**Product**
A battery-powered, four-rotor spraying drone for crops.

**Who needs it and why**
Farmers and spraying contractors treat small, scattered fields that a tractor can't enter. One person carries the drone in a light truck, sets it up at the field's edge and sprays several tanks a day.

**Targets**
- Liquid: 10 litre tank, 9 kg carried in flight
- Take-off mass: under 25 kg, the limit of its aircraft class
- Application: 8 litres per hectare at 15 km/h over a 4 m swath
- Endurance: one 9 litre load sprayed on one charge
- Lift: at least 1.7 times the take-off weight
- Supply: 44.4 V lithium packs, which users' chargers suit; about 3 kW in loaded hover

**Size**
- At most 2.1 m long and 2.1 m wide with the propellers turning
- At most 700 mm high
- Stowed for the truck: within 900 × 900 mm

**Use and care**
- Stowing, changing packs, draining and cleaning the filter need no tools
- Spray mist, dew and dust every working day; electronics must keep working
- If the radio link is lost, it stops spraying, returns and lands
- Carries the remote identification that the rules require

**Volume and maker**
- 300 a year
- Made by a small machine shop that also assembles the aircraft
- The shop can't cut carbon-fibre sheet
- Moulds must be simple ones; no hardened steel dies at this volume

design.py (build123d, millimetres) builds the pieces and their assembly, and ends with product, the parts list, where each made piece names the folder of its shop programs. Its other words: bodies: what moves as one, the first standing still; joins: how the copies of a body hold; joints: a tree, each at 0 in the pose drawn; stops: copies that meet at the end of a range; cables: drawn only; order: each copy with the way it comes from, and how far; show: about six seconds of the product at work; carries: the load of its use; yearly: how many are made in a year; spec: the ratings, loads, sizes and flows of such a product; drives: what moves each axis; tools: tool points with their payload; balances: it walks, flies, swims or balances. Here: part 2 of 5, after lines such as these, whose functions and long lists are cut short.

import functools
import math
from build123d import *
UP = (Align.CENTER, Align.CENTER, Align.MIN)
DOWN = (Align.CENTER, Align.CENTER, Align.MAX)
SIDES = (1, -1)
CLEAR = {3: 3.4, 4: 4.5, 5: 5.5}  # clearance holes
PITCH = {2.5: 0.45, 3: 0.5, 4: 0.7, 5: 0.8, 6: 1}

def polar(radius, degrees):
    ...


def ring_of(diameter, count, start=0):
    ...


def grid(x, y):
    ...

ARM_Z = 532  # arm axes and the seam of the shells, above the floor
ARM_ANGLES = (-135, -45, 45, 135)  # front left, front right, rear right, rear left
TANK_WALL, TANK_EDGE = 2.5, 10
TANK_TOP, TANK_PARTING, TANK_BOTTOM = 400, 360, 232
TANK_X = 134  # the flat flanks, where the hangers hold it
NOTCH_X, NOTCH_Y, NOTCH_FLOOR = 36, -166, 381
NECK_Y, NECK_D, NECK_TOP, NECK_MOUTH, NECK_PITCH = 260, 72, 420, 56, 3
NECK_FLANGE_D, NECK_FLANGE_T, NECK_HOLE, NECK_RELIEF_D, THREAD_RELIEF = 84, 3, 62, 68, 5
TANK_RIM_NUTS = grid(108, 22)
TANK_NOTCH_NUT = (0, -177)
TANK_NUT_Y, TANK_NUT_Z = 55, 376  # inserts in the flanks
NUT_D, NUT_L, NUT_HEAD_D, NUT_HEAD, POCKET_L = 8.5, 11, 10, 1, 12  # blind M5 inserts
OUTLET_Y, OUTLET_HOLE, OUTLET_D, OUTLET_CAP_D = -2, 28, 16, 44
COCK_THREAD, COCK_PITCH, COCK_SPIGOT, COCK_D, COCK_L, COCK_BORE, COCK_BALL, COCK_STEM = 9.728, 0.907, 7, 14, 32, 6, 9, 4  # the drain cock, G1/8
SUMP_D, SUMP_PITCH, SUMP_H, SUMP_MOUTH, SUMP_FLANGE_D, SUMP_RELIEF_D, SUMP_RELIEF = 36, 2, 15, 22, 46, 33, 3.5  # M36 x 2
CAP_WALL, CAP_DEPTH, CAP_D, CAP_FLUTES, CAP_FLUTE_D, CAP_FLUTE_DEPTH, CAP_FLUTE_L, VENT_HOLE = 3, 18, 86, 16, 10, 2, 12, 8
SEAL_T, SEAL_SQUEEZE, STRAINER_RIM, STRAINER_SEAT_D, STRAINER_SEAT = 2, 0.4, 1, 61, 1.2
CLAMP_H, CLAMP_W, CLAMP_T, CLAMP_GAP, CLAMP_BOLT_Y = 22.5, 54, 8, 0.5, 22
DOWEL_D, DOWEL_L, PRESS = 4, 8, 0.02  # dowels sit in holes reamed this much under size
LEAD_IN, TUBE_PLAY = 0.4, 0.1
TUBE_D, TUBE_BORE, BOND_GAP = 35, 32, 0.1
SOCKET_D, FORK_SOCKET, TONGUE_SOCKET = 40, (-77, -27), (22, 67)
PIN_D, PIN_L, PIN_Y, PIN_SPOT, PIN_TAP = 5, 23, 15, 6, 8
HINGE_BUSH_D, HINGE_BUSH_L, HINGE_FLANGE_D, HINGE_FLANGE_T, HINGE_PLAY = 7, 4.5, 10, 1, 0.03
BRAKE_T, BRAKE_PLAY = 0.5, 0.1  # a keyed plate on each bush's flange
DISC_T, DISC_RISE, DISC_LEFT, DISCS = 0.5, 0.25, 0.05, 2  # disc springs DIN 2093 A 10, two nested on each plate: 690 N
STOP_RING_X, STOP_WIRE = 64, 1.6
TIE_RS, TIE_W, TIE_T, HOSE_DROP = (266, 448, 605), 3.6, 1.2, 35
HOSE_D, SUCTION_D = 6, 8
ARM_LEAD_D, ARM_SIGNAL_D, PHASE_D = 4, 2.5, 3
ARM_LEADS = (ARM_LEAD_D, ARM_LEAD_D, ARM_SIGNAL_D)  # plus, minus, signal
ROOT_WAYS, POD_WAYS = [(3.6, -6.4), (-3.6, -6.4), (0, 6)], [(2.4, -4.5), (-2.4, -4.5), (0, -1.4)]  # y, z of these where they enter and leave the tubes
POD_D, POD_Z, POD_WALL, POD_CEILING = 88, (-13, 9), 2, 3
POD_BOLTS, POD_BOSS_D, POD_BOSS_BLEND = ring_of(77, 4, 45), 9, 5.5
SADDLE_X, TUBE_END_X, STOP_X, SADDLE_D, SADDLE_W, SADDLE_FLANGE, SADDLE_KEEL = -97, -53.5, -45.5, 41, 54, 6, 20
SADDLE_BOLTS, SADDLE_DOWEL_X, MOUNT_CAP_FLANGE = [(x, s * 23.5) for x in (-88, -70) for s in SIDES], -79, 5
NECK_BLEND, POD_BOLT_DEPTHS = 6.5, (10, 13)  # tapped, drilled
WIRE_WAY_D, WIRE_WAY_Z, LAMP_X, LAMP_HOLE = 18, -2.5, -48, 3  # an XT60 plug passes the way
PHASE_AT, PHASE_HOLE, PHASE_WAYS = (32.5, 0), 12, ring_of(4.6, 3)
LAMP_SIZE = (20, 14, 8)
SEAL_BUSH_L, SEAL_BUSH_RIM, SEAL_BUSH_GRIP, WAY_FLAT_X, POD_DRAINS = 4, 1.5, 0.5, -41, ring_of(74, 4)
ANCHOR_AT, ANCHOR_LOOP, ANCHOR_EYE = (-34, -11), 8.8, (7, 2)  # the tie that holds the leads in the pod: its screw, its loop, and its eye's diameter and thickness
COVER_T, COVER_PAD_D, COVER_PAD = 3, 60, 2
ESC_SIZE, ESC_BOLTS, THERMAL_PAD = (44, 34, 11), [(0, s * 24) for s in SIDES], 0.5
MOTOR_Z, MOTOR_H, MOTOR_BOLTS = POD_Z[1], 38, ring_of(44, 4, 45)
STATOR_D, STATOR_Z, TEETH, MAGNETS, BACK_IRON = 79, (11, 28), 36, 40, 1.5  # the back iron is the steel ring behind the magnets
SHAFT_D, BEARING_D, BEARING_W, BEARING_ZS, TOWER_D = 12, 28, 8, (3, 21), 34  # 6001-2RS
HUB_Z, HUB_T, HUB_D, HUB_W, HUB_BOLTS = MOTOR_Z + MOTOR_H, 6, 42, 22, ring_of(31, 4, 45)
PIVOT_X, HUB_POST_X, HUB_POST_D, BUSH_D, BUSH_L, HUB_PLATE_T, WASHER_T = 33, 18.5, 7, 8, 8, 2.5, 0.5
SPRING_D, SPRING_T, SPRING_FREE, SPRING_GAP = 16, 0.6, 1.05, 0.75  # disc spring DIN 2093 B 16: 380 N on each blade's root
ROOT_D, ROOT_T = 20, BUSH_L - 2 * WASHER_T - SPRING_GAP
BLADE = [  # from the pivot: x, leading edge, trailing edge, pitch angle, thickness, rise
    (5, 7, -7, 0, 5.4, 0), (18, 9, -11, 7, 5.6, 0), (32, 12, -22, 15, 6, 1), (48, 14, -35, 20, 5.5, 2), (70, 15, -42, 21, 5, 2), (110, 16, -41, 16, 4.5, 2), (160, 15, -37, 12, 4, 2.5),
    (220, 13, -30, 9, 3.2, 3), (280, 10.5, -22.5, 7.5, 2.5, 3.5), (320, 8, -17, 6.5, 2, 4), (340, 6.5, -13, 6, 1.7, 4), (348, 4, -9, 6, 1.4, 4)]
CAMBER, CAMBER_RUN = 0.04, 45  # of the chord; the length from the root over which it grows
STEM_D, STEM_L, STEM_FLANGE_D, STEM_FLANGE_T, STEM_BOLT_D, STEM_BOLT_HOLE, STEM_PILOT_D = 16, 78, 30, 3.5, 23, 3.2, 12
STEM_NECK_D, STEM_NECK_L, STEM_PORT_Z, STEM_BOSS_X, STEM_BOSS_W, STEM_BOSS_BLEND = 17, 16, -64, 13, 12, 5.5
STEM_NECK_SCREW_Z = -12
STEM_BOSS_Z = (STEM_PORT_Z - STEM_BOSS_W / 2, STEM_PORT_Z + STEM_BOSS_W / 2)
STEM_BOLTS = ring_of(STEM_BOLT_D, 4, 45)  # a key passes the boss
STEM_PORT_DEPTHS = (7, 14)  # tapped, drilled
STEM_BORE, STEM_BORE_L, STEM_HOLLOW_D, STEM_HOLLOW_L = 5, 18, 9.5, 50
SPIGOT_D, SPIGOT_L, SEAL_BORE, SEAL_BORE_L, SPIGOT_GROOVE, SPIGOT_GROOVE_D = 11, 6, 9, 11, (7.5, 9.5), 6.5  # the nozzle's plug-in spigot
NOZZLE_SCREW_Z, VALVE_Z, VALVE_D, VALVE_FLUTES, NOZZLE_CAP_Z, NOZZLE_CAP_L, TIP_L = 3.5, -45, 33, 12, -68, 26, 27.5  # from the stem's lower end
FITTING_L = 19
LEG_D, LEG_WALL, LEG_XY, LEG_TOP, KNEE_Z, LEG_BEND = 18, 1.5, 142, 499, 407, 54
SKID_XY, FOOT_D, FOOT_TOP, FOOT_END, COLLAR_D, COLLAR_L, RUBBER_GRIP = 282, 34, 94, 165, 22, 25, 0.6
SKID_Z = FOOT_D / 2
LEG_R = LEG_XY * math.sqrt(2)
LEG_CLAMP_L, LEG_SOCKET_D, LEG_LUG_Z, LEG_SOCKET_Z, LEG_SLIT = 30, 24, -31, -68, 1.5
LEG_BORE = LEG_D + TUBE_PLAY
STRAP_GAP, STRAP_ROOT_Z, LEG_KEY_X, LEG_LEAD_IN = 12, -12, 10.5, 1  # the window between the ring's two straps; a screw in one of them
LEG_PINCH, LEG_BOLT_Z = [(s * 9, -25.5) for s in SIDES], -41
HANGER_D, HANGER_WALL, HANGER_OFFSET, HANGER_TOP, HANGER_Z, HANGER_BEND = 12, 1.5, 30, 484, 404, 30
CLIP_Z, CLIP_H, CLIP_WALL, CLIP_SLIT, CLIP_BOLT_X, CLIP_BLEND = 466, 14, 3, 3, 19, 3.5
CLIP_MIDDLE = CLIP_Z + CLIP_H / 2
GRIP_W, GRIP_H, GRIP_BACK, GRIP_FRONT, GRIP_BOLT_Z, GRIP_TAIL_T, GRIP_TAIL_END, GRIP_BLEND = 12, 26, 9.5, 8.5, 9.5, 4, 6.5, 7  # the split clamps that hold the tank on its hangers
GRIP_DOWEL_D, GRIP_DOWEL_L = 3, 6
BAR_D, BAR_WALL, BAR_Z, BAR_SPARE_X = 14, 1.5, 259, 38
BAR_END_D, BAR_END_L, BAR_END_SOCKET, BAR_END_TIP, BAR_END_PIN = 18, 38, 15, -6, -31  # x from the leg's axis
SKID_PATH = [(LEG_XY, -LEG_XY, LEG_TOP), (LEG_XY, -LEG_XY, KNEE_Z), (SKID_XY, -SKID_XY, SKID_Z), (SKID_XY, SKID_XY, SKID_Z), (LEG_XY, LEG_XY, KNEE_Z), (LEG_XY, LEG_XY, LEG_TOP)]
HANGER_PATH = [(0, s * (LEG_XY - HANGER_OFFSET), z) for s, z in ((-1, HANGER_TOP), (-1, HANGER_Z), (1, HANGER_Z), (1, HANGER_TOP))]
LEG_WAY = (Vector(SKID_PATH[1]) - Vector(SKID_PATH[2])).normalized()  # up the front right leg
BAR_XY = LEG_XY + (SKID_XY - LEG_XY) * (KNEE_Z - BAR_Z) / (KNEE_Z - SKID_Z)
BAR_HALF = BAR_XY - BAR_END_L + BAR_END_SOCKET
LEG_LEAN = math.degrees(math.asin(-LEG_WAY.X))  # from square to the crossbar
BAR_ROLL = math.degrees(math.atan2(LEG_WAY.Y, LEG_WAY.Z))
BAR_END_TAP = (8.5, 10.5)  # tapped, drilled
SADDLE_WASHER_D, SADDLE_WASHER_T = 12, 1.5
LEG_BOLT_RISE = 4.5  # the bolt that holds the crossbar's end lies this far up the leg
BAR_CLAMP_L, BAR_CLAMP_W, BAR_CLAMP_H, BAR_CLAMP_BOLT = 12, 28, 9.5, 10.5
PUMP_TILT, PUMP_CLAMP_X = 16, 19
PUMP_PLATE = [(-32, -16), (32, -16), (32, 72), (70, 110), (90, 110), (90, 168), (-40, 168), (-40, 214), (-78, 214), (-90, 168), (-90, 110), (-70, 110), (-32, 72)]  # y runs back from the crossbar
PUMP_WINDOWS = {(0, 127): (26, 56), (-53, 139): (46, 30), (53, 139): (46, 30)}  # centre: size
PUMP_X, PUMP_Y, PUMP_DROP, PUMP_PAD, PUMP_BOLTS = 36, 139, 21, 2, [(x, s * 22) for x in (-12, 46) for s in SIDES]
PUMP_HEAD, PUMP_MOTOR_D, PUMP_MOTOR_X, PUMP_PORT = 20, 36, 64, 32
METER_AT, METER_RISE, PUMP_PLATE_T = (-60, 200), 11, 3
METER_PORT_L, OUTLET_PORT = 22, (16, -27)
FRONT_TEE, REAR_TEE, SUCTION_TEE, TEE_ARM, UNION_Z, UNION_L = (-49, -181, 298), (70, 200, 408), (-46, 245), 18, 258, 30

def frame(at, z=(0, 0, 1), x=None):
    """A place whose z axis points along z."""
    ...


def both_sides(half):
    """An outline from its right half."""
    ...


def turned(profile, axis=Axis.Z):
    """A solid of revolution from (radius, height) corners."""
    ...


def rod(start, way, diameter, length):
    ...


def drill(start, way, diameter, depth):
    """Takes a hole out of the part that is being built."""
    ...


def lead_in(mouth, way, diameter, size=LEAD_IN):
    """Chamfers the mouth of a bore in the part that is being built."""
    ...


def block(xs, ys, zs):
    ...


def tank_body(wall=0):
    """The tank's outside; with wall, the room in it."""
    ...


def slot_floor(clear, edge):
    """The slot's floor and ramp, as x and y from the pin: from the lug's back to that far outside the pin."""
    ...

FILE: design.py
def make_hinge_bush():
    """Pressed into the lug up to its flange, which stands on z = 0"""
    bore, r, end = (PIN_D + HINGE_PLAY) / 2, HINGE_BUSH_D / 2, HINGE_FLANGE_T - HINGE_BUSH_L
    return turned([(bore, end), (r - 0.3, end), (r, end + 0.3), (r, 0), (HINGE_FLANGE_D / 2, 0), (HINGE_FLANGE_D / 2, HINGE_FLANGE_T), (bore + 0.3, HINGE_FLANGE_T), (bore, HINGE_FLANGE_T - 0.3)])


def make_brake_plate():
    """Its foot stands on the slot's floor and ramp, so the fold slips between it and the bush's flange and nowhere else"""
    r = HINGE_FLANGE_D / 2
    with BuildPart() as plate:
        with BuildSketch():
            Polygon((0, -r), (0, r), *slot_floor(BRAKE_PLAY, r)[::-1], align=None)
            Circle(r)
            Circle(PIN_D / 2 + BRAKE_PLAY, mode=Mode.SUBTRACT)
        extrude(amount=BRAKE_T)
    return plate.part


def make_hinge_spring():
    """A disc spring at its free height, its rim on z = 0"""
    bore, rim = PIN_D / 2 + 0.1, HINGE_FLANGE_D / 2
    return turned([(rim, 0), (rim, DISC_T), (bore, DISC_RISE + DISC_T), (bore, DISC_RISE)])


def make_stop_ring():
    """Keeps the loosened sleeve on its socket."""
    with BuildPart() as ring:
        with BuildSketch(Plane.XZ):
            with Locations((SOCKET_D / 2, 0)):
                Circle(STOP_WIRE / 2)
        revolve(axis=Axis.Z, revolution_arc=352)
    return ring.part


def make_hose_tie():
    """A cable tie round the arm, with a stand-off and an eye for the hose; its ratchet head is left out"""
    with BuildPart() as tie:
        with BuildSketch(Plane.YZ):
            Circle(TUBE_D / 2 + TIE_T)
            with Locations((0, -HOSE_DROP)):
                Rectangle(4, HOSE_DROP, align=(Align.CENTER, Align.MIN))
                Circle(HOSE_D / 2 + 2)
                Circle(HOSE_D / 2 + 0.2, mode=Mode.SUBTRACT)
            Circle(TUBE_D / 2, mode=Mode.SUBTRACT)
        extrude(amount=TIE_W / 2, both=True)
    return tie.part


# ---------------------------------------------------------------- Motor pods

def half_ring(side, flange):
    """Half a ring round the tube with a flange on each side."""
    with BuildSketch() as section:
        Circle(SADDLE_D / 2)
        with Locations((0, side * (CLAMP_GAP + SADDLE_D / 2))):
            Rectangle(SADDLE_W, SADDLE_D, mode=Mode.INTERSECT)
        with Locations((0, side * (CLAMP_GAP + flange / 2))):
            Rectangle(SADDLE_W, flange)
    return section.sketch


def collar_section():
    """The saddle's end, where the tube stops: round on top, with flat cheeks and a keel."""
    r, shoulder = SADDLE_D / 2, Vector(SADDLE_W / 2, -CLAMP_GAP)
    tangent = polar(r, math.degrees(math.atan2(shoulder.Y, shoulder.X) + math.acos(r / shoulder.length)))
    with BuildSketch() as section:
        Circle(r)
        Polygon(*both_sides([(SADDLE_KEEL / 2, -r), (SADDLE_W / 2, -CLAMP_GAP - SADDLE_FLANGE), (shoulder.X, shoulder.Y), tangent]), align=None)
    return section.sketch


def pod_plan():
    with BuildSketch() as plan:
        Circle(POD_D / 2)
        with Locations((STOP_X, 0)):
            Rectangle(-STOP_X, SADDLE_W, align=(Align.MIN, Align.CENTER))
        fillet(plan.vertices().filter_by(lambda v: STOP_X + 1 < v.X < 0), NECK_BLEND)
    return plan.sketch


def pod_room():
    with BuildSketch() as room:
        Circle(POD_D / 2 - POD_WALL)
        with Locations(*POD_BOLTS):
            Circle(POD_BOSS_D / 2, mode=Mode.SUBTRACT)
        fillet(room.vertices().filter_by(lambda v: abs(v.Y) > 1), POD_BOSS_BLEND)
        with Locations((WAY_FLAT_X, 0)):
            Rectangle(POD_WALL, POD_D, align=(Align.MAX, Align.CENTER), mode=Mode.SUBTRACT)
    return room.sketch


def make_motor_mount():
    """A cup for the speed controller, with the motor on its ceiling and a saddle for the arm."""
    with BuildPart() as mount:
        extrude(Plane.XY.offset(POD_Z[0]) * pod_plan(), amount=POD_Z[1] - POD_Z[0])
        extrude(Plane.YZ.offset(SADDLE_X) * collar_section(), amount=STOP_X - SADDLE_X)
        add(block((SADDLE_X, TUBE_END_X), (-SADDLE_W, SADDLE_W), (-CLAMP_GAP, SADDLE_D)), mode=Mode.SUBTRACT)
        drill((SADDLE_X, 0, 0), (1, 0, 0), TUBE_D, TUBE_END_X - SADDLE_X)
        extrude(Plane.XY.offset(POD_Z[0]) * pod_room(), amount=POD_Z[1] - POD_CEILING - POD_Z[0], mode=Mode.SUBTRACT)
        drill((TUBE_END_X, 0, WIRE_WAY_Z), (1, 0, 0), WIRE_WAY_D, WAY_FLAT_X + 0.5 - TUBE_END_X)
        for places, d in ((MOTOR_BOLTS, CLEAR[4]), ([PHASE_AT], PHASE_HOLE)):
            for x, y in places:
                drill((x, y, POD_Z[1]), (0, 0, -1), d, POD_CEILING)
        for x, y in POD_BOLTS:
            for d, depth in zip((3, 3 - PITCH[3]), POD_BOLT_DEPTHS):
                drill((x, y, POD_Z[0]), (0, 0, 1), d, depth)
        for x, y in SADDLE_BOLTS:
            drill((x, y, 0), (0, 0, -1), 3, SADDLE_D)
        for x, d in ((SADDLE_DOWEL_X, DOWEL_D - PRESS), (LAMP_X, LAMP_HOLE)):
            drill((x, 0, WIRE_WAY_Z), (0, 0, -1), d, SADDLE_D)
    return mount.part


def make_mount_cap():
    with BuildPart() as cap:
        extrude(Plane.YZ.offset(SADDLE_X) * half_ring(1, MOUNT_CAP_FLANGE), amount=TUBE_END_X - CLAMP_GAP - SADDLE_X)
        drill((SADDLE_X, 0, 0), (1, 0, 0), TUBE_D, TUBE_END_X - SADDLE_X)
        for x, y in SADDLE_BOLTS:
            drill((x, y, 0), (0, 0, 1), CLEAR[3], 10)
    return cap.part


COVER_TAPS = ring_of(STEM_BOLT_D, 4) + ESC_BOLTS + [ANCHOR_AT]
COVER_OUTSIDE = [(POD_D / 2 - 2, 0), (POD_D / 2, 2), (POD_D / 2, COVER_T), (COVER_PAD_D / 2, COVER_T), (COVER_PAD_D / 2, COVER_T + COVER_PAD)]
COVER_INSIDE = [(STEM_PILOT_D / 2, COVER_T + COVER_PAD), (STEM_PILOT_D / 2, LEAD_IN), (STEM_PILOT_D / 2 + LEAD_IN, 0)]


def make_pod_cover():
    """Shuts the pod, carries the nozzle stem and cools the speed controller. One of its four drains lies lowest at any tilt."""
    with BuildPart() as lid:
        add(turned(COVER_OUTSIDE + COVER_INSIDE))
        for places, d in ((POD_BOLTS + POD_DRAINS, CLEAR[3]), (COVER_TAPS, 3)):
            for x, y in places:
                drill((x, y, 0), (0, 0, 1), d, COVER_T + COVER_PAD)
    return lid.part


def make_speed_controller():
    """With two ears. Its leads are soldered and potted in, and end in their keyed plugs at the arm's root"""
    with BuildPart() as esc:
        with BuildSketch():
            RectangleRounded(*ESC_SIZE[:2], 3)
        extrude(amount=ESC_SIZE[2])
        with BuildSketch():
            SlotCenterToCenter(2 * ESC_BOLTS[0][1], 10, rotation=90)
            with Locations(*ESC_BOLTS):
                Circle(CLEAR[3] / 2, mode=Mode.SUBTRACT)
        extrude(amount=2)
    return esc.part


def make_lead_anchor():
    """A cable tie with a screw eye, which stands on z = 0. It takes the fold's pull off the speed controller's leads; its head is left out"""
    (eye, thick), reach, height = ANCHOR_EYE, -ANCHOR_AT[1], POD_WAYS[0][1] - POD_Z[0]
    with BuildPart() as tie:
        with BuildSketch(Plane.YZ):
            with Locations((reach, 0)):
                Rectangle(2 * TIE_T, height, align=(Align.CENTER, Align.MIN))
            with Locations((reach, height)):
                Circle(ANCHOR_LOOP / 2 + TIE_T)
                Circle(ANCHOR_LOOP / 2, mode=Mode.SUBTRACT)
        extrude(amount=TIE_W / 2, both=True)
        with BuildSketch():
            Rectangle(TIE_W, reach, align=(Align.CENTER, Align.MIN))
            Circle(eye / 2)
            Circle(CLEAR[3] / 2, mode=Mode.SUBTRACT)
        extrude(amount=thick)
    return tie.part


def make_thermal_pad():
    with BuildPart() as pad:
        with BuildSketch():
            RectangleRounded(*ESC_SIZE[:2], 3)
            SlotCenterToCenter(2 * ESC_BOLTS[0][1], 10, rotation=90)
            with Locations(*ESC_BOLTS):
                Circle(CLEAR[3] / 2, mode=Mode.SUBTRACT)
        extrude(amount=THERMAL_PAD)
    return pad.part


def sealing_bush(hole, length, ways):
    """A flanged rubber plug along x, with a hole for each lead. It is slit to go round leads that have their plugs on; the slits are left out"""
    rim, plug = hole / 2 + SEAL_BUSH_RIM, hole / 2 + SEAL_BUSH_GRIP
    with BuildPart() as bush:
        add(turned([(0, -SEAL_BUSH_RIM), (rim, -SEAL_BUSH_RIM), (rim, 0), (plug, 0), (plug, length - 1), (plug - 1, length), (0, length)], Axis.X))
        for (y, z), d in ways:
            drill((-SEAL_BUSH_RIM, y, z), (1, 0, 0), d, SEAL_BUSH_RIM + length)
    return bush.part


def make_wire_bush():
    """Shuts the way from the pod into the tube"""
    return sealing_bush(WIRE_WAY_D, SEAL_BUSH_L, [((y, z - WIRE_WAY_Z), d) for (y, z), d in zip(POD_WAYS, ARM_LEADS)])


def make_phase_bush():
    """Shuts the pod's ceiling under the motor"""
    return sealing_bush(PHASE_HOLE, POD_CEILING, [((y, -x), PHASE_D) for x, y in PHASE_WAYS])


def make_root_bush():
    """Shuts the tube's mouth in the centre frame against what gets in at an open fold. It is hollow behind its flange"""
    with BuildPart() as bush:
        add(sealing_bush(TUBE_BORE, SEAL_BUSH_L, zip(ROOT_WAYS, ARM_LEADS)))
        drill((0.5, 0, 0), (1, 0, 0), TUBE_BORE - 4, SEAL_BUSH_L)
    return bush.part


def make_arm_lamp():
    with BuildPart() as lamp:
        Box(*LAMP_SIZE, align=DOWN)
        fillet(lamp.edges().filter_by(lambda e: e.center().Z < -1), 3.5)
    return lamp.part


# The bought motor, on its mounting face

def make_motor_base():
    with BuildPart() as base:
        low, high = BEARING_ZS
        add(turned([(41, 0), (41, 3), (27, 3), (27, 7), (TOWER_D / 2 + 2, 7), (TOWER_D / 2 + 2, STATOR_Z[0]), (TOWER_D / 2, STATOR_Z[0]), (TOWER_D / 2, high + BEARING_W), (BEARING_D / 2, high + BEARING_W),
                    (BEARING_D / 2, high), (12.5, high), (12.5, low + BEARING_W), (BEARING_D / 2, low + BEARING_W), (BEARING_D / 2, 0)]))
        for x, y in MOTOR_BOLTS:
            drill((x, y, 0), (0, 0, 1), 4, 7)
        drill((*PHASE_AT, 0), (0, 0, 1), PHASE_HOLE - 2, 3)
    return base.part


def make_motor_stator():
    with BuildPart() as stator:
        with BuildSketch(Plane.XY.offset(STATOR_Z[0])):
            Circle(26)
            with PolarLocations(31.5, TEETH):
                Rectangle(13, 2.4)
            with PolarLocations(STATOR_D / 2 - 0.85, TEETH):
                Rectangle(1.5, 5.2)
            Circle(TOWER_D / 2, mode=Mode.SUBTRACT)
        extrude(amount=STATOR_Z[1] - STATOR_Z[0])
    return stator.part


def make_motor_windings():
    low, high = STATOR_Z
    with BuildPart() as coil:
        with BuildSketch(Plane.YZ.offset(28)):
            with Locations((0, (low + high) / 2)):
                Rectangle(4.6, high - low + 4)
                Rectangle(2.4, high - low, mode=Mode.SUBTRACT)
        extrude(amount=9.5)
    with BuildPart() as windings:
        add(turned([(29, low - 3.5), (35, low - 3.5), (35, low - 1.5), (29, low - 1.5)]))
        with PolarLocations(0, TEETH):
            add(coil.part)
    return windings.part


def make_motor_magnets():
    with BuildPart() as magnets:
        with BuildSketch(Plane.XY.offset(STATOR_Z[0])):
            Circle(POD_D / 2 - 1)
            Circle(POD_D / 2 - 1 - BACK_IRON, mode=Mode.SUBTRACT)
            with PolarLocations(STATOR_D / 2 + 1.7, MAGNETS):
                Rectangle(2.4, 5.2)
        extrude(amount=STATOR_Z[1] - STATOR_Z[0])
    return magnets.part


def make_motor_bell():
    r = POD_D / 2
    with BuildPart() as bell:
        add(turned([(SHAFT_D / 2, MOTOR_H), (r - 4, MOTOR_H), (r - 1, MOTOR_H - 2), (r - 1, MOTOR_H - 4), (r, MOTOR_H - 4), (r, 1.2), (r - 1, 1.2), (r - 1, STATOR_Z[1]), (r - 2.5, STATOR_Z[1]), (r - 2.5, MOTOR_H - 4),
                    (21, MOTOR_H - 3), (20, MOTOR_H - 7), (8.5, MOTOR_H - 7), (8.5, BEARING_ZS[1] + BEARING_W), (SHAFT_D / 2, BEARING_ZS[1] + BEARING_W)]))
        with BuildSketch(Plane.XY.offset(MOTOR_H)):
            with PolarLocations(31, 8, 22.5):
                SlotOverall(16, 7, rotation=90)
        extrude(amount=-5, mode=Mode.SUBTRACT)
        for x, y in HUB_BOLTS:
            drill((x, y, MOTOR_H), (0, 0, -1), 3, 7)
    return bell.part


def make_motor_shaft():
    """Its collar bears on the lower bearing and takes the thrust; its tip centres the hub."""
    return turned([(3, 1), (8, 1), (8, BEARING_ZS[0]), (SHAFT_D / 2, BEARING_ZS[0]), (SHAFT_D / 2, MOTOR_H), (SHAFT_D / 2 - 0.025, MOTOR_H), (SHAFT_D / 2 - 0.025, MOTOR_H + 3.5), (SHAFT_D / 2 - 0.5, MOTOR_H + 4), (3, MOTOR_H + 4)])


def washer(bore, outside, height):
    return turned([(bore / 2, 0), (outside / 2, 0), (outside / 2, height), (bore / 2, height)])


def make_bearing_inner_ring():
    return washer(SHAFT_D, 17.1, BEARING_W)


def make_bearing_outer_ring():
    return washer(17.3, BEARING_D, BEARING_W)


# ---------------------------------------------------------------- Propellers

HUB_POSTS, PIVOTS = [(s * HUB_POST_X, 0) for s in SIDES], [(s * PIVOT_X, 0) for s in SIDES]


def hub_plan():
    with BuildSketch() as plan:
        SlotCenterToCenter(2 * PIVOT_X, HUB_W)
        Circle(HUB_D / 2)
        fillet(plan.vertices().filter_by(lambda v: abs(v.X) < HUB_D / 2), 6)
    return plan.sketch


def make_hub():
    with BuildPart() as hub:
        extrude(hub_plan(), amount=HUB_T)
        with Locations(*[(x, y, HUB_T) for x, y in HUB_POSTS]):
            Cylinder(HUB_POST_D / 2, BUSH_L, align=UP)
        for places, d in (([(0, 0)], SHAFT_D), (HUB_BOLTS, CLEAR[3]), (PIVOTS, 5), (HUB_POSTS, 3)):
            for x, y in places:
                drill((x, y, 0), (0, 0, 1), d, HUB_T + BUSH_L)
        lead_in((0, 0, 0), (0, 0, 1), SHAFT_D)
    return hub.part


def make_hub_plate():
    with BuildPart() as plate:
        with BuildSketch() as outline:
            Rectangle(2 * PIVOT_X, 12)
            with Locations(*PIVOTS):
                Circle(HUB_W / 2)
            fillet(outline.vertices().filter_by(lambda v: abs(abs(v.Y) - 6) < 0.01), 5)
            for places, d in ((PIVOTS, CLEAR[5]), (HUB_POSTS, CLEAR[3])):
                with Locations(*places):
                    Circle(d / 2, mode=Mode.SUBTRACT)
        extrude(amount=HUB_PLATE_T)
    return plate.part


def blade(hand):
    """A 30 x 10 inch folding blade, of even pitch from its widest section outward; hand 1 turns anticlockwise seen from above."""
    sections = []
    for x, lead, trail, pitch, thick, rise in BLADE:
        chord, camber, points = lead - trail, CAMBER * min(1, (x - BLADE[0][0]) / CAMBER_RUN), []
        for k in range(14):
            t = 2 * math.pi * k / 14
            y, z = (lead + trail) / 2 + chord / 2 * math.cos(t), thick / 2 * math.sin(t) * (1 + 0.3 * math.cos(t)) + camber * chord * math.sin(t) ** 2
            points.append(Vector(x, hand * y, rise + z + (y - 4) * math.tan(math.radians(pitch))))
        sides = ((points[:8], 1), (points[7:] + points[:1], -1))  # back and face
        sections.append(Wire([Edge.make_spline(side, tangents=[(0, 0, s), (0, 0, -s)], parameters=list(range(8))) for side, s in sides]))
    with BuildPart() as part:
        add(Solid.make_loft(sections))
        Cylinder(ROOT_D / 2, ROOT_T)
        Cylinder(BUSH_D / 2 + 0.04, 2 * ROOT_T, mode=Mode.SUBTRACT)
    return part.part


def make_blade_spring():
    """A disc spring at its free height, about its middle plane. It clamps the blade's root, and is 0.15 from flat"""
    bore, half = BUSH_D / 2 + 0.1, SPRING_FREE / 2
    return turned([(SPRING_D / 2, -half), (SPRING_D / 2, SPRING_T - half), (bore, half), (bore, half - SPRING_T)])


def make_ccw_blade():
    return blade(1)


def make_cw_blade():
    return blade(-1)


# ---------------------------------------------------------------- Nozzles

STEM_HEAD = [(STEM_PILOT_D / 2 - 0.45, 2), (STEM_PILOT_D / 2 - 0.05, 1.6), (STEM_PILOT_D / 2 - 0.05, 0), (STEM_FLANGE_D / 2, 0)]
STEM_SHANK = [(STEM_FLANGE_D / 2, -STEM_FLANGE_T), (STEM_NECK_D / 2, -STEM_FLANGE_T), (STEM_NECK_D / 2, -STEM_NECK_L), (STEM_D / 2, -STEM_NECK_L), (STEM_D / 2, STEM_BOSS_Z[1]), (STEM_NECK_D / 2, STEM_BOSS_Z[1])]
STEM_FOOT = [(STEM_NECK_D / 2, 0.5 - STEM_L), (STEM_NECK_D / 2 - 0.5, -STEM_L)]
STEM_SOCKET = [(r, z - STEM_L) for r, z in ((SPIGOT_D / 2 + LEAD_IN, 0), (SPIGOT_D / 2, LEAD_IN), (SPIGOT_D / 2, SPIGOT_L), (SEAL_BORE / 2, SPIGOT_L + 1), (SEAL_BORE / 2, SEAL_BORE_L))]


def stem_boss():
    with BuildSketch() as boss:
        Circle(STEM_NECK_D / 2)
        Rectangle(STEM_BOSS_X, STEM_BOSS_W, align=(Align.MIN, Align.CENTER))
        fillet(boss.vertices().filter_by(lambda v: 0 < v.X < STEM_BOSS_X - 1), STEM_BOSS_BLEND)
    return boss.sketch


def make_nozzle_stem():
    """Liquid comes in at the boss, whose face takes the fitting's whole gasket, and leaves through the nozzle's socket; the upper bore only saves weight."""
    with BuildPart() as stem:
        add(turned([(0, 2), *STEM_HEAD, *STEM_SHANK, *STEM_FOOT, (0, -STEM_L)]))
        extrude(Plane.XY.offset(STEM_BOSS_Z[0]) * stem_boss(), amount=STEM_BOSS_W)
        add(turned([(0, -STEM_L), *STEM_SOCKET, (0, SEAL_BORE_L - STEM_L)]), mode=Mode.SUBTRACT)
        drill((0, 0, 2), (0, 0, -1), STEM_HOLLOW_D, STEM_HOLLOW_L)
        drill((0, 0, -STEM_L), (0, 0, 1), STEM_BORE, STEM_BORE_L)
        for d, depth in zip((6, 6 - PITCH[6]), STEM_PORT_DEPTHS):
            drill((STEM_BOSS_X, 0, STEM_PORT_Z), (-1, 0, 0), d, depth)
        for z in (NOZZLE_SCREW_Z - STEM_L, STEM_NECK_SCREW_Z):  # flange and tube are one piece, so the upper two screws only shut their holes
            drill((-STEM_D, 0, z), (1, 0, 0), 3, 2 * STEM_D)
        for x, y in STEM_BOLTS:
            drill((x, y, 0), (0, 0, -1), STEM_BOLT_HOLE, STEM_FLANGE_T)
    return stem.part


def make_fitting_body():
    """Push-in fitting, M6 for 6 mm hose."""
    with BuildPart() as body:
        add(turned([(1.5, -5), (2.4, -5), (3, -4.4), (3, 0), (5, 0), (5, 4), (5.9, 5), (5.9, 15.9), (5.3, 16.5), (4, 16.5), (4, 10.5), (3.1, 10.5), (3.1, 2), (1.5, 2)]))
        with BuildSketch(Plane.XY.offset(5)):
            RegularPolygon(6, 6, major_radius=False)
            Circle(4.5, mode=Mode.SUBTRACT)
        extrude(amount=5)
    return body.part


def make_fitting_collar():
    return turned([(3.1, 12), (4, 12), (4, 17.6), (5, 17.6), (5, FITTING_L), (3.1, FITTING_L)])


def make_nozzle_body():
    """The liquid passes the diaphragm in the side boss on its way to the tip. Two screws enter its spigot: they hold it, and keep the fan square to the line of flight."""
    wide, slim, (low, high) = (SPIGOT_D - TUBE_PLAY) / 2, (SEAL_BORE - TUBE_PLAY) / 2, SPIGOT_GROOVE
    spigot = [(2, SEAL_BORE_L - 0.3), (slim, SEAL_BORE_L - 0.3), (slim, high), (SPIGOT_GROOVE_D / 2, high), (SPIGOT_GROOVE_D / 2, low), (slim, low), (slim, SPIGOT_L - 0.2), (wide, SPIGOT_L - 0.2), (wide, 0)]
    with BuildPart() as body:
        add(turned([*spigot, (10, 0), (10, -3), (7.5, -4), (7.5, -9), (10, -10), (10, -14), (8, -15), (8, -50), (7, -56), (7, NOZZLE_CAP_Z - 14), (2, NOZZLE_CAP_Z - 14)]))
        for s in SIDES:
            drill((s * SPIGOT_D / 2, 0, NOZZLE_SCREW_Z), (-s, 0, 0), 3 + TUBE_PLAY, 2.5)
        add(rod((5, 0, VALVE_Z), (1, 0, 0), 14, 8))
        add(rod((13, 0, VALVE_Z), (1, 0, 0), 26, 10))
        drill((0, 0, VALVE_Z), (1, 0, 0), 4, 23)
    return body.part


def make_valve_cap():
    with BuildPart() as cap:
        with BuildSketch(Plane.XY):
            with BuildLine():
                Polyline((38, 6), (38, 0), (23, 0), (23, 13), (13, 13), (13, VALVE_D / 2), (20, VALVE_D / 2))
                TangentArc((20, VALVE_D / 2), (38, 6), tangent=(1, 0))
            make_face()
        revolve(axis=Axis.X)
        for y, z in ring_of(VALVE_D + 2, VALVE_FLUTES):
            drill((13, y, z), (1, 0, 0), 4, 20)
    return cap.part


def make_valve_button():
    return turned([(0, 38), (5.5, 38), (5.5, 40), (4, 41), (0, 41)], Axis.X)


def make_nozzle_cap():
    """Quarter-turn cap with two wings, and ribs between them."""
    with BuildPart() as cap:
        with BuildSketch(Plane.XZ):
            Polygon((-13.5, 0), (-13.5, -6), (-10.5, -14), (10.5, -14), (13.5, -6), (13.5, 0), align=None)
        extrude(amount=2.5, both=True)
        add(turned([(0, 0), (11.5, 0), (11, -11), (9, -15), (8.5, 3 - NOZZLE_CAP_L), (6.5, -NOZZLE_CAP_L), (0, -NOZZLE_CAP_L)]))
        for x, y in ring_of(21, 6):
            add(rod((x, y, 0), (0, 0, -1), 3.5, 11))
        drill((0, 0, 0), (0, 0, -1), 14, 17)
        drill((0, 0, 0), (0, 0, -1), 9, NOZZLE_CAP_L)
    return cap.part


def make_nozzle_tip():
    """110 degree flat fan, size 01. Its slot lies along x, so the fan spreads across the line of flight."""
    with BuildPart() as tip:
        add(turned([(2.5, -14), (7, -14), (7, -17), (4.5, -17), (4.5, 1 - TIP_L), (3.5, -TIP_L), (0.35, -TIP_L), (0.35, 3 - TIP_L), (2.5, 5 - TIP_L)]))
        add(block((-5, 5), (-0.6, 0.6), (-TIP_L, 1.5 - TIP_L)), mode=Mode.SUBTRACT)
    return tip.part


# ---------------------------------------------------------------- Landing gear

def bent_path(corners, radius):
    """Straights and arcs through the corners."""
    points, edges = [Vector(p) for p in corners], []
    last = points[0]
    for a, p, b in zip(points, points[1:], points[2:]):
        u, v = (p - a).normalized(), (b - p).normalized()
        run = radius * math.tan(math.radians(u.get_angle(v) / 2))
        edges += [Edge.make_line(last, p - u * run), Edge.make_tangent_arc(p - u * run, u, p + v * run)]
        last = p + v * run
    return Wire([*edges, Edge.make_line(last, points[-1])])


def bent_tube(corners, radius, outside, bore):
    path = bent_path(corners, radius)
    with BuildPart() as tube:
        with BuildSketch(Plane(origin=path @ 0, z_dir=path % 0)):
            Circle(outside / 2)
            Circle(bore / 2, mode=Mode.SUBTRACT)
        sweep(path=path)
    return tube.part

def arm_place(angle):
    return Pos(0, 0, ARM_Z) * Rot(0, 0, angle)


def bar_end_place(side):
    """On the axis of a front leg; x points out along the crossbar, and the leg lies in the xz plane."""
    return Pos(side * BAR_XY, -BAR_XY, BAR_Z) * Rot(-BAR_ROLL, 0, 0) * Rot(0, 0, 90 - 90 * side)


BAR_BOLT = Rot(0, -LEG_LEAN, 0) * frame((LEG_D / 2, 0, LEG_BOLT_RISE), (1, 0, 0), (0, 0, 1))  # in a crossbar end's place


def skid_holes():
    """Start, direction and diameter of each cross hole. Both ends are drilled alike, so one frame serves on either side."""
    bolt = Plane(bar_end_place(1) * BAR_BOLT)
    clamp = Plane(arm_place(ARM_ANGLES[1]) * frame((LEG_R, LEG_D / 2, LEG_BOLT_Z), (0, 1, 0)))
    clip = Plane((LEG_XY + LEG_D / 2, -LEG_XY, CLIP_MIDDLE), z_dir=(1, 0, 0))
    return [(Vector(p.origin.X, s * p.origin.Y, p.origin.Z), -Vector(p.z_dir.X, s * p.z_dir.Y, p.z_dir.Z), CLEAR[size]) for p, size in ((bolt, 4), (clamp, 4), (clip, 3)) for s in SIDES]


def make_skid_frame():
    with BuildPart() as skid:
        add(bent_tube(SKID_PATH, LEG_BEND, LEG_D, LEG_D - 2 * LEG_WALL))
        for start, way, d in skid_holes():
            drill(start - way, way, d, LEG_D + 2)
    return skid.part


def make_foot_sleeve():
    corner = Vector(SKID_PATH[2])
    return bent_tube([corner + LEG_WAY * ((FOOT_TOP - SKID_Z) / LEG_WAY.Z), corner, (SKID_XY, -FOOT_END, SKID_Z)], LEG_BEND, FOOT_D, LEG_D - RUBBER_GRIP)


def leg_clamp_section():
    with BuildSketch() as section:
        Circle(SADDLE_D / 2)
        Rectangle(LEG_SOCKET_D, -LEG_LUG_Z, align=(Align.CENTER, Align.MAX))
        fillet(section.vertices().filter_by(lambda v: LEG_LUG_Z + 1 < v.Y < -1), NECK_BLEND)
    return section.sketch


def strap_window():
    """Seen along y."""
    with BuildSketch() as window:
        with Locations((0, STRAP_ROOT_Z + SADDLE_D / 2)):
            SlotOverall(SADDLE_D, STRAP_GAP, rotation=90)
    return window.sketch


CLIP_BOLT_WAYS = [(*polar(1, s * 45), 0) for s in SIDES]  # one for each hand of corner


def make_leg_clamp():
    """Two straps round the arm, and a socket for the leg. A screw, seated on its head, places it on the tube, so that the slit can stay open until the leg is in."""
    with BuildPart() as clamp:
        extrude(Plane.YZ * leg_clamp_section(), amount=LEG_CLAMP_L / 2, both=True)
        add(rod((0, 0, LEG_LUG_Z), (0, 0, -1), LEG_SOCKET_D, LEG_LUG_Z - LEG_SOCKET_Z))
        drill((-LEG_CLAMP_L, 0, 0), (1, 0, 0), TUBE_D, 2 * LEG_CLAMP_L)
        drill((0, 0, LEG_SOCKET_Z), (0, 0, 1), LEG_BORE, LEG_TOP - ARM_Z - LEG_SOCKET_Z)
        lead_in((0, 0, LEG_SOCKET_Z), (0, 0, 1), LEG_BORE, LEG_LEAD_IN)
        extrude(Plane.XZ * strap_window(), amount=SADDLE_D, both=True, mode=Mode.SUBTRACT)
        drill((LEG_KEY_X, 0, 0), (0, 1, 0), 3, SADDLE_D)
        for way in map(Vector, CLIP_BOLT_WAYS):
            drill(Vector(0, 0, CLIP_MIDDLE - ARM_Z) - way * LEG_SOCKET_D, way, CLEAR[3], 2 * LEG_SOCKET_D)
        lead_in((-LEG_CLAMP_L / 2, 0, 0), (1, 0, 0), TUBE_D)
        add(block((-LEG_CLAMP_L, LEG_CLAMP_L), (-LEG_SLIT / 2, LEG_SLIT / 2), (LEG_SOCKET_Z, 0)), mode=Mode.SUBTRACT)
        for x, z in LEG_PINCH:
            drill((x, 0, z), (0, 1, 0), CLEAR[3], LEG_SOCKET_D)
            drill((x, 0, z), (0, -1, 0), 3, LEG_SOCKET_D)
        drill((0, -LEG_SOCKET_D, LEG_BOLT_Z), (0, 1, 0), CLEAR[4], 2 * LEG_SOCKET_D)
    return clamp.part


HANGER_HOLES = [(HANGER_D / 2, s * (LEG_XY - HANGER_OFFSET), CLIP_MIDDLE) for s in SIDES]
HANGER_KEYS = [(-HANGER_D / 2, s * TANK_NUT_Y, HANGER_Z) for s in SIDES]  # at both ends, so that one hanger serves on either side


def make_tank_hanger():
    with BuildPart() as hanger:
        add(bent_tube(HANGER_PATH, HANGER_BEND, HANGER_D, HANGER_D - 2 * HANGER_WALL))
        for x, y, z in HANGER_HOLES:
            drill((x + 1, y, z), (-1, 0, 0), CLEAR[3], HANGER_D + 2)
        for x, y, z in HANGER_KEYS:
            drill((x - 1, y, z), (1, 0, 0), GRIP_DOWEL_D + TUBE_PLAY, HANGER_D / 2)
    return hanger.part


def clip_plan():
    with BuildSketch() as plan:
        Circle(LEG_SOCKET_D / 2 + CLIP_WALL)
        with Locations((HANGER_OFFSET, 0)):
            Circle(HANGER_D / 2 + CLIP_WALL)
        Rectangle(HANGER_OFFSET, 2 * (HANGER_D / 2 + CLIP_WALL), align=(Align.MIN, Align.CENTER))
        fillet(plan.vertices().filter_by(lambda v: 0 < v.X < HANGER_OFFSET - 1), CLIP_BLEND)
    return plan.sketch


def make_hanger_clip():
    """One screw draws it shut on the leg's socket and on the hanger; a bolt through each of them carries the tank."""
    with BuildPart() as clip:
        extrude(clip_plan(), amount=CLIP_H)
        for x, d, z, way in ((0, LEG_SOCKET_D, CLIP_H, -1), (HANGER_OFFSET, HANGER_D, 0, 1)):
            drill((x, -LEG_SOCKET_D, CLIP_H / 2), (0, 1, 0), CLEAR[3], 2 * LEG_SOCKET_D)
            drill((x, 0, z), (0, 0, way), d, CLIP_H)
            lead_in((x, 0, z), (0, 0, way), d)
        add(block((0, HANGER_OFFSET), (-CLIP_SLIT / 2, CLIP_SLIT / 2), (0, CLIP_H)), mode=Mode.SUBTRACT)
        drill((CLIP_BOLT_X, 0, CLIP_H / 2), (0, 1, 0), CLEAR[4], 20)
        drill((CLIP_BOLT_X, 0, CLIP_H / 2), (0, -1, 0), 4, 20)
    return clip.part


GRIP_SEAT, GRIP_DROP = TANK_X + NUT_HEAD - LEG_XY, HANGER_Z - TANK_NUT_Z  # the tank's insert, from the hanger's axis


def make_tank_saddle():
    """Its tail is screwed to the tank's flank, and its cap pinches the hanger. A dowel in each front saddle enters the hanger, and stops the tank fore and aft"""
    half, foot = GRIP_H / 2, -GRIP_DROP - GRIP_TAIL_END
    with BuildPart() as saddle:
        with BuildSketch(Plane.XZ) as section:
            Polygon((-CLAMP_GAP, half), (-GRIP_BACK, half), (-GRIP_BACK, 1 - half), (GRIP_SEAT, -half - 4), (GRIP_SEAT, foot), (GRIP_SEAT + GRIP_TAIL_T, foot),
                    (GRIP_SEAT + GRIP_TAIL_T, -half - 4), (-CLAMP_GAP, -half), align=None)
            fillet(section.vertices().filter_by(lambda v: abs(v.Y + half + 4) < 0.01), GRIP_BLEND)
            Circle(HANGER_D / 2, mode=Mode.SUBTRACT)
        extrude(amount=GRIP_W / 2, both=True)
        for z, d in ((GRIP_BOLT_Z, 3), (-GRIP_BOLT_Z, 3), (0, GRIP_DOWEL_D - PRESS), (-GRIP_DROP, CLEAR[5])):
            drill((0, 0, z), (-1, 0, 0), d, GRIP_BACK)
    return saddle.part


def make_saddle_cap():
    """It stands 1 mm off the saddle, so its two screws squeeze the tube"""
    with BuildPart() as cap:
        with BuildSketch(Plane.XZ):
            with Locations((CLAMP_GAP, 0)):
                Rectangle(GRIP_FRONT - CLAMP_GAP, GRIP_H, align=(Align.MIN, Align.CENTER))
            Circle(HANGER_D / 2, mode=Mode.SUBTRACT)
        extrude(amount=GRIP_W / 2, both=True)
        for s in SIDES:
            drill((0, 0, s * GRIP_BOLT_Z), (1, 0, 0), CLEAR[3], GRIP_FRONT)
    return cap.part


BAR_PINS = [s * (BAR_XY + BAR_END_PIN) for s in SIDES]
BAR_HOLES = BAR_PINS + [s * BAR_SPARE_X for s in SIDES]


def make_crossbar():
    with BuildPart() as bar:
        add(rod((-BAR_HALF, 0, 0), (1, 0, 0), BAR_D, 2 * BAR_HALF))
        drill((-BAR_HALF, 0, 0), (1, 0, 0), BAR_D - 2 * BAR_WALL, 2 * BAR_HALF)
        for x in BAR_HOLES:
            drill((x, -BAR_D, 0), (0, 1, 0), CLEAR[3], 2 * BAR_D)
    return bar.part


BAR_END_OUTSIDE = [(BAR_END_D / 2, BAR_END_TIP), (BAR_END_D / 2, 0.5 - BAR_END_L), (BAR_END_D / 2 - 0.5, -BAR_END_L)]
BAR_END_BORE = BAR_D + 0.1


def make_crossbar_end():
    """Coped to the leg, and drawn against it by a bolt through the leg."""
    leg, bolt = Plane(Rot(0, -LEG_LEAN, 0)), Plane(BAR_BOLT)
    with BuildPart() as end:
        add(turned([(0, BAR_END_TIP), *BAR_END_OUTSIDE, (0, -BAR_END_L)], Axis.X))
        drill((-BAR_END_L, 0, 0), (1, 0, 0), BAR_END_BORE, BAR_END_SOCKET)
        lead_in((-BAR_END_L, 0, 0), (1, 0, 0), BAR_END_BORE)
        drill(leg.z_dir * -30, leg.z_dir, LEG_D, 60)
        for d, depth in zip((4, 4 - PITCH[4]), BAR_END_TAP):
            drill(bolt.origin, -bolt.z_dir, d, LEG_D + depth)
        drill((BAR_END_PIN, -BAR_END_D, 0), (0, 1, 0), CLEAR[3], 2 * BAR_END_D)
    return end.part


def make_saddle_washer():
    """Spreads the crossbar bolt's force round the leg, which its head alone would dent."""
    with BuildPart() as saddle:
        add(washer(CLEAR[4], SADDLE_WASHER_D, SADDLE_WASHER_T + 2).moved(Pos(0, 0, -2)))
        drill((-LEG_D, 0, -LEG_D / 2), (1, 0, 0), LEG_D, 2 * LEG_D)
    return saddle.part


def make_bar_clamp():
    """A slit collar on the crossbar. Two screws hold a plate under it, and one of them draws the slit shut."""
    with BuildPart() as clamp:
        with BuildSketch(Plane.YZ):
            RectangleRounded(BAR_CLAMP_W, 2 * BAR_CLAMP_H, 1)
            Circle(BAR_D / 2, mode=Mode.SUBTRACT)
            Rectangle(BAR_CLAMP_W, CLIP_SLIT, align=(Align.MIN, Align.CENTER), mode=Mode.SUBTRACT)
        extrude(amount=BAR_CLAMP_L / 2, both=True)
        for s in SIDES:
            drill((0, s * BAR_CLAMP_BOLT, -BAR_CLAMP_H), (0, 0, 1), 3, 2 * BAR_CLAMP_H)
        lead_in((-BAR_CLAMP_L / 2, 0, 0), (1, 0, 0), BAR_D)
        drill((0, BAR_CLAMP_BOLT, 0), (0, 0, -1), CLEAR[3], BAR_CLAMP_H)
    return clamp.part


# ---------------------------------------------------------------- Tank

def tank_nuts():
    """Places of the threaded inserts, z pointing out of the tank: flanks, rim, notch."""
    return [*[frame((x, y, TANK_NUT_Z), (x, 0, 0)) for x, y in grid(TANK_X, TANK_NUT_Y)], *[Pos(x, y, TANK_TOP) for x, y in TANK_RIM_NUTS], Pos(*TANK_NOTCH_NUT, NOTCH_FLOOR)]


def nut_pocket():
    return rod((0, 0, 0), (0, 0, -1), NUT_D, POCKET_L)


def nut_boss():
    with BuildPart() as boss:
        Cylinder(NUT_D / 2 + TANK_WALL, POCKET_L + TANK_WALL, align=DOWN)
        fillet(boss.edges().group_by(Axis.Z)[0], TANK_WALL)
    return boss.part


def make_tank():
    """The wall runs unbroken round each insert."""
    room = tank_body(TANK_WALL) - [nut_boss().moved(place) for place in tank_nuts()]
    with BuildPart() as tank:
        add(tank_body())
        add(room, mode=Mode.SUBTRACT)
        add([nut_pocket().moved(place) for place in tank_nuts()], mode=Mode.SUBTRACT)
        drill((0, NECK_Y, TANK_TOP), (0, 0, -1), NECK_HOLE, TANK_WALL + 1)
        drill((0, OUTLET_Y, TANK_BOTTOM), (0, 0, 1), OUTLET_HOLE, TANK_WALL + 1)
    return tank.part


def make_tank_nut():
    """Its barbs and knurl, 0.4 over the pocket, melt into the wall and hold it against pulling and turning; they are left out"""
    r = NUT_D / 2 + PRESS
    return turned([(0, -NUT_L), (r - 0.5, -NUT_L), (r, 1 - NUT_L), (r, 0), (NUT_HEAD_D / 2, 0), (NUT_HEAD_D / 2, NUT_HEAD), (2.5, NUT_HEAD), (2.5, NUT_HEAD - NUT_L), (0, NUT_HEAD - NUT_L)])


NECK_H = NECK_TOP - TANK_TOP
NECK_OUTSIDE = [(NECK_HOLE / 2 - 0.6, -TANK_WALL), (NECK_HOLE / 2 - 0.1, 0.5 - TANK_WALL), (NECK_HOLE / 2 - 0.1, 0), (NECK_FLANGE_D / 2, 0), (NECK_FLANGE_D / 2, NECK_FLANGE_T), (NECK_RELIEF_D / 2, NECK_FLANGE_T),
                (NECK_RELIEF_D / 2, NECK_FLANGE_T + THREAD_RELIEF), (NECK_D / 2, NECK_FLANGE_T + THREAD_RELIEF), (NECK_D / 2, NECK_H - 2), (NECK_D / 2 - 2, NECK_H)]
NECK_INSIDE = [(STRAINER_SEAT_D / 2, NECK_H), (STRAINER_SEAT_D / 2, NECK_H - STRAINER_SEAT), (NECK_MOUTH / 2, NECK_H - STRAINER_SEAT), (NECK_MOUTH / 2, -TANK_WALL)]


def make_filler_neck():
    """Spin-welded to the tank by its flange. The strainer's rim is sunk, so that the cap's seal bears on the neck itself."""
    return turned(NECK_OUTSIDE + NECK_INSIDE)


CAP_OUTSIDE = [(CAP_D / 2 - 0.5, -CAP_DEPTH), (CAP_D / 2, 0.5 - CAP_DEPTH), (CAP_D / 2, CAP_WALL - 3), (CAP_D / 2 - 3, CAP_WALL)]
CAP_INSIDE = [(NECK_D / 2 + 0.3, 0), (NECK_D / 2 + 0.3, -THREAD_RELIEF), (NECK_D / 2, -THREAD_RELIEF), (NECK_D / 2, -CAP_DEPTH)]
CAP_FLUTE_CENTRES = ring_of(CAP_D + CAP_FLUTE_D - 2 * CAP_FLUTE_DEPTH, CAP_FLUTES)


def make_tank_cap():
    """Ceiling on z = 0, with flutes for the fingers."""
    with BuildPart() as cap:
        add(turned([*CAP_OUTSIDE, (VENT_HOLE / 2, CAP_WALL), (VENT_HOLE / 2, 0), *CAP_INSIDE]))
        for x, y in CAP_FLUTE_CENTRES:
            drill((x, y, CAP_WALL), (0, 0, -1), CAP_FLUTE_D, CAP_WALL + CAP_FLUTE_L)
    return cap.part


def make_cap_seal():
    """Lies in the relief behind the cap's thread"""
    return washer(NECK_MOUTH, NECK_D + 0.2, SEAL_T)


SUMP_OUTSIDE = [(OUTLET_HOLE / 2 - 0.6, -TANK_WALL), (OUTLET_HOLE / 2 - 0.1, 0.5 - TANK_WALL), (OUTLET_HOLE / 2 - 0.1, 0), (SUMP_FLANGE_D / 2, 0), (SUMP_FLANGE_D / 2, NECK_FLANGE_T), (SUMP_RELIEF_D / 2, NECK_FLANGE_T),
                (SUMP_RELIEF_D / 2, NECK_FLANGE_T + SUMP_RELIEF), (SUMP_D / 2, NECK_FLANGE_T + SUMP_RELIEF), (SUMP_D / 2, SUMP_H - 1.5), (SUMP_D / 2 - 1.5, SUMP_H)]
OUTLET_RIM, OUTLET_CEILING = NECK_FLANGE_T + 2, SUMP_H + SEAL_T - SEAL_SQUEEZE  # below the tank


def make_sump_neck():
    """Spin-welded under the tank's lowest point, flush with its floor"""
    return turned(SUMP_OUTSIDE + [(SUMP_MOUTH / 2, SUMP_H), (SUMP_MOUTH / 2, -TANK_WALL)])


def make_sump_seal():
    return washer(SUMP_MOUTH, SUMP_RELIEF_D, SEAL_T)


def make_cap_vent():
    return turned([(1.5, -4), (VENT_HOLE / 2 - 0.5, -4), (VENT_HOLE / 2 + 0.7, 0), (VENT_HOLE / 2, 0), (VENT_HOLE / 2, CAP_WALL), (7, CAP_WALL), (7, CAP_WALL + 3), (5, CAP_WALL + 5), (1.5, CAP_WALL + 5)])


def make_strainer():
    r, rim = NECK_MOUTH / 2 - 0.5, STRAINER_SEAT_D / 2 - 0.3
    with BuildPart() as basket:
        add(turned([(0, -45), (r - 4, -45), (r, 0), (rim, 0), (rim, STRAINER_RIM), (r - 1, STRAINER_RIM), (r - 5, -44), (0, -44)]))
        for x, y in ring_of(30, 8) + [(0, 0)]:
            drill((x, y, -46), (0, 0, 1), 10, 3)
    return basket.part


def make_tank_outlet():
    """A screw cap with a mesh finger and a swivel tee, for the hose at the back and the drain cock at the side. Once the tank is drained it comes off on its hose, with the filter"""
    r, rim, foot = OUTLET_D / 2, OUTLET_CAP_D / 2, OUTLET_PORT[1] - 9
    with BuildPart() as outlet:
        add(turned([(0, 12), (r - 2, 12), (r - 2, -OUTLET_CEILING), (SUMP_D / 2, -OUTLET_CEILING), (SUMP_D / 2, -OUTLET_RIM), (rim, -OUTLET_RIM), (rim, -OUTLET_CEILING - 2), (rim - 1, -OUTLET_CEILING - 3),
                    (r, -OUTLET_CEILING - 3), (r, foot), (0, foot)]))
        for way in ((1, 0, 0), (0, 1, 0)):
            add(rod((0, 0, OUTLET_PORT[1]), way, 14, OUTLET_PORT[0]))
        for x, y in ring_of(OUTLET_CAP_D + 4, 12):
            drill((x, y, 0), (0, 0, -1), 6, OUTLET_CEILING + 3)
        drill((0, 0, 10), (0, 0, -1), 7, 14 - OUTLET_PORT[1])
        drill((0, 0, OUTLET_PORT[1]), (0, 1, 0), SUCTION_D + 0.2, OUTLET_PORT[0])
        for d, depth in ((COCK_THREAD, COCK_SPIGOT + 2), (COCK_BORE, OUTLET_PORT[0])):
            drill((OUTLET_PORT[0], 0, OUTLET_PORT[1]), (-1, 0, 0), d, depth)
        for z in (-11, -3, 5):
            drill((0, -r, z), (0, 1, 0), 5, 2 * r)
    return outlet.part


def make_cock_body():
    """About its ball, with the stem down. A hose pushed into its mouth leads the rest of the mix to a can"""
    half, r = COCK_L / 2, COCK_D / 2
    with BuildPart() as body:
        add(turned([(0, -half - COCK_SPIGOT), (COCK_THREAD / 2, -half - COCK_SPIGOT), (COCK_THREAD / 2, -half), (r, -half), (r, half - 3), (r - 2, half - 3), (r - 2, half), (0, half)], Axis.X))
        add(rod((0, 0, 0), (0, 0, -1), COCK_BALL, r + 2))
        drill((half, 0, 0), (-1, 0, 0), COCK_BORE, COCK_L + COCK_SPIGOT)
        drill((half, 0, 0), (-1, 0, 0), SUCTION_D + 0.2, 9)
        Sphere(COCK_BALL / 2 + 0.05, mode=Mode.SUBTRACT)
        drill((0, 0, 0), (0, 0, -1), COCK_STEM + 0.1, COCK_D)
    return body.part


def make_cock_handle():
    """Ball, stem and T handle, shut"""
    top = -COCK_D / 2 - 2.3
    with BuildPart() as handle:
        Sphere(COCK_BALL / 2)
        add(rod((0, 0, 0), (0, 0, -1), COCK_STEM, 1 - top))
        drill((0, -COCK_BALL, 0), (0, 1, 0), COCK_BORE, 2 * COCK_BALL)
        with BuildSketch(Plane.XY.offset(top)):
            Circle(COCK_BALL / 2)
            SlotOverall(24, 4, rotation=90)
        extrude(amount=-7)
    return handle.part


def hose_tee(hose):
    """A push-in tee: the run lies along x, the branch points to -z."""
    with BuildPart() as tee:
        for way in ((1, 0, 0), (-1, 0, 0), (0, 0, -1)):
            add(turned([(0, 0), (hose / 2 + 2, 0), (hose / 2 + 2, 7), (hose / 2 + 3.5, 8), (hose / 2 + 3.5, 15), (hose / 2 + 1, 15), (hose / 2 + 1, 16.5), (hose / 2 + 3, 16.5), (hose / 2 + 3, 18), (0, 18)]).moved(frame((0, 0, 0), way)))
        drill((-18, 0, 0), (1, 0, 0), hose + 0.2, 36)
        drill((0, 0, 0), (0, 0, -1), hose - 1, 18)
        drill((0, 0, -8), (0, 0, -1), hose + 0.2, 10)
    return tee.part


def make_delivery_tee():
    return hose_tee(HOSE_D)


def make_hose_union():
    """A straight push-in union, where the front pair's hose comes apart."""
    half = [(HOSE_D / 2 + 0.1, UNION_L / 2), (5.5, UNION_L / 2), (5.5, UNION_L / 2 - 1.5), (4, UNION_L / 2 - 1.5), (4, UNION_L / 2 - 3), (6, UNION_L / 2 - 3), (6, 4), (5, 3)]
    return turned(half + [(r, -z) for r, z in reversed(half)])


def make_suction_tee():
    return hose_tee(SUCTION_D)


# ---------------------------------------------------------------- Pumps and their driver

PUMP_FEET = [(s * (PUMP_X + x), PUMP_Y + y) for s in SIDES for x, y in PUMP_BOLTS]
METER_BOLTS = [(METER_AT[0] + s * 10, METER_AT[1]) for s in SIDES]
PUMP_PLATE_HOLES = [*grid(PUMP_CLAMP_X, BAR_CLAMP_BOLT), *PUMP_FEET, *METER_BOLTS]


def pump_plate_plan():
    with BuildSketch() as plan:
        Polygon(*PUMP_PLATE, align=None)
        fillet(plan.vertices(), 4)
        for centre, size in PUMP_WINDOWS.items():
            with Locations(centre):
                RectangleRounded(*size, 6, mode=Mode.SUBTRACT)
        with Locations(*PUMP_PLATE_HOLES):
            Circle(CLEAR[3] / 2, mode=Mode.SUBTRACT)
    return plan.sketch


def make_pump_plate():
    with BuildPart() as plate:
        extrude(pump_plate_plan(), amount=PUMP_PLATE_T)
    return plate.part


def pump_foot():
    with BuildSketch() as foot:
        with Locations(((PUMP_BOLTS[0][0] + PUMP_BOLTS[-1][0]) / 2, 0)):
            RectangleRounded(PUMP_BOLTS[-1][0] - PUMP_BOLTS[0][0] + 12, 2 * PUMP_BOLTS[0][1] + 12, 4)
    return foot.sketch


def make_pump_pad():
    with BuildPart() as pad:
        extrude(pump_foot(), amount=PUMP_PAD)
        for x, y in PUMP_BOLTS:
            drill((x, y, 0), (0, 0, 1), 4, PUMP_PAD)
    return pad.part


def make_pump_body():
    """Ribbed crankcase, diaphragm head and motor can, with the shaft along x; the inlet points to -y."""
    h = PUMP_HEAD
    with BuildPart() as pump:
        Box(2 * h, 2 * h, 2 * h)
        fillet(pump.edges().filter_by(Axis.Z), 5)
        add(rod((h, 0, 0), (1, 0, 0), PUMP_MOTOR_D, PUMP_MOTOR_X - h))
        add(rod((-h, 0, 0), (-1, 0, 0), 22, 6))
        extrude(Plane.XY.offset(PUMP_DROP - 5) * pump_foot(), amount=5)
        add(rod((h, 0, 0), (1, 0, 0), 2 * h - 1, 8))
        for x in (-13, 13):
            add(block((x - 1, x + 1), (-h - 2, h + 2), (-h, h - 8)))
        for s, hose in zip(SIDES, (HOSE_D, SUCTION_D)):
            add(rod((0, s * h, -8), (0, s, 0), 22, 4))
            add(rod((0, s * h, -8), (0, s, 0), 14, PUMP_PORT - h))
            drill((0, s * PUMP_PORT, -8), (0, -s, 0), hose + 0.2, 10)
        for x, y in grid(14, 14):
            add(rod((x, y, -h), (0, 0, -1), 5, 2))
        for x, y in PUMP_BOLTS:
            drill((x, y, PUMP_DROP), (0, 0, -1), 3, 5)
        add(turned([(0, -14), (3.05, -14), (3.05, -6), (11, -6), (11, 6), (3.05, 6), (3.05, 26), (10.5, 26), (10.5, 54), (3.05, 54), (3.05, PUMP_MOTOR_X), (0, PUMP_MOTOR_X)], Axis.X), mode=Mode.SUBTRACT)
    return pump.part


def make_pump_rotor():
    """Shaft, magnets, and the eccentric that works the diaphragm"""
    with BuildPart() as rotor:
        add(turned([(0, -13.9), (3, -13.9), (3, 27), (10, 27), (10, 53), (3, 53), (3, PUMP_MOTOR_X - 1), (0, PUMP_MOTOR_X - 1)], Axis.X))
        add(rod((-4, 0, -1.5), (1, 0, 0), 18, 8))
    return rotor.part


def make_flow_meter():
    """Stands on the pump plate, its ports along y"""
    with BuildPart() as meter:
        Cylinder(14, 2 * METER_RISE)
        add(rod((0, -METER_PORT_L, 0), (0, 1, 0), 13, 2 * METER_PORT_L))
        drill((0, -METER_PORT_L, 0), (0, 1, 0), SUCTION_D + 0.2, 2 * METER_PORT_L)
        for s in SIDES:
            drill((s * 10, 0, -METER_RISE), (0, 0, 1), 3, 6)
    return meter.part
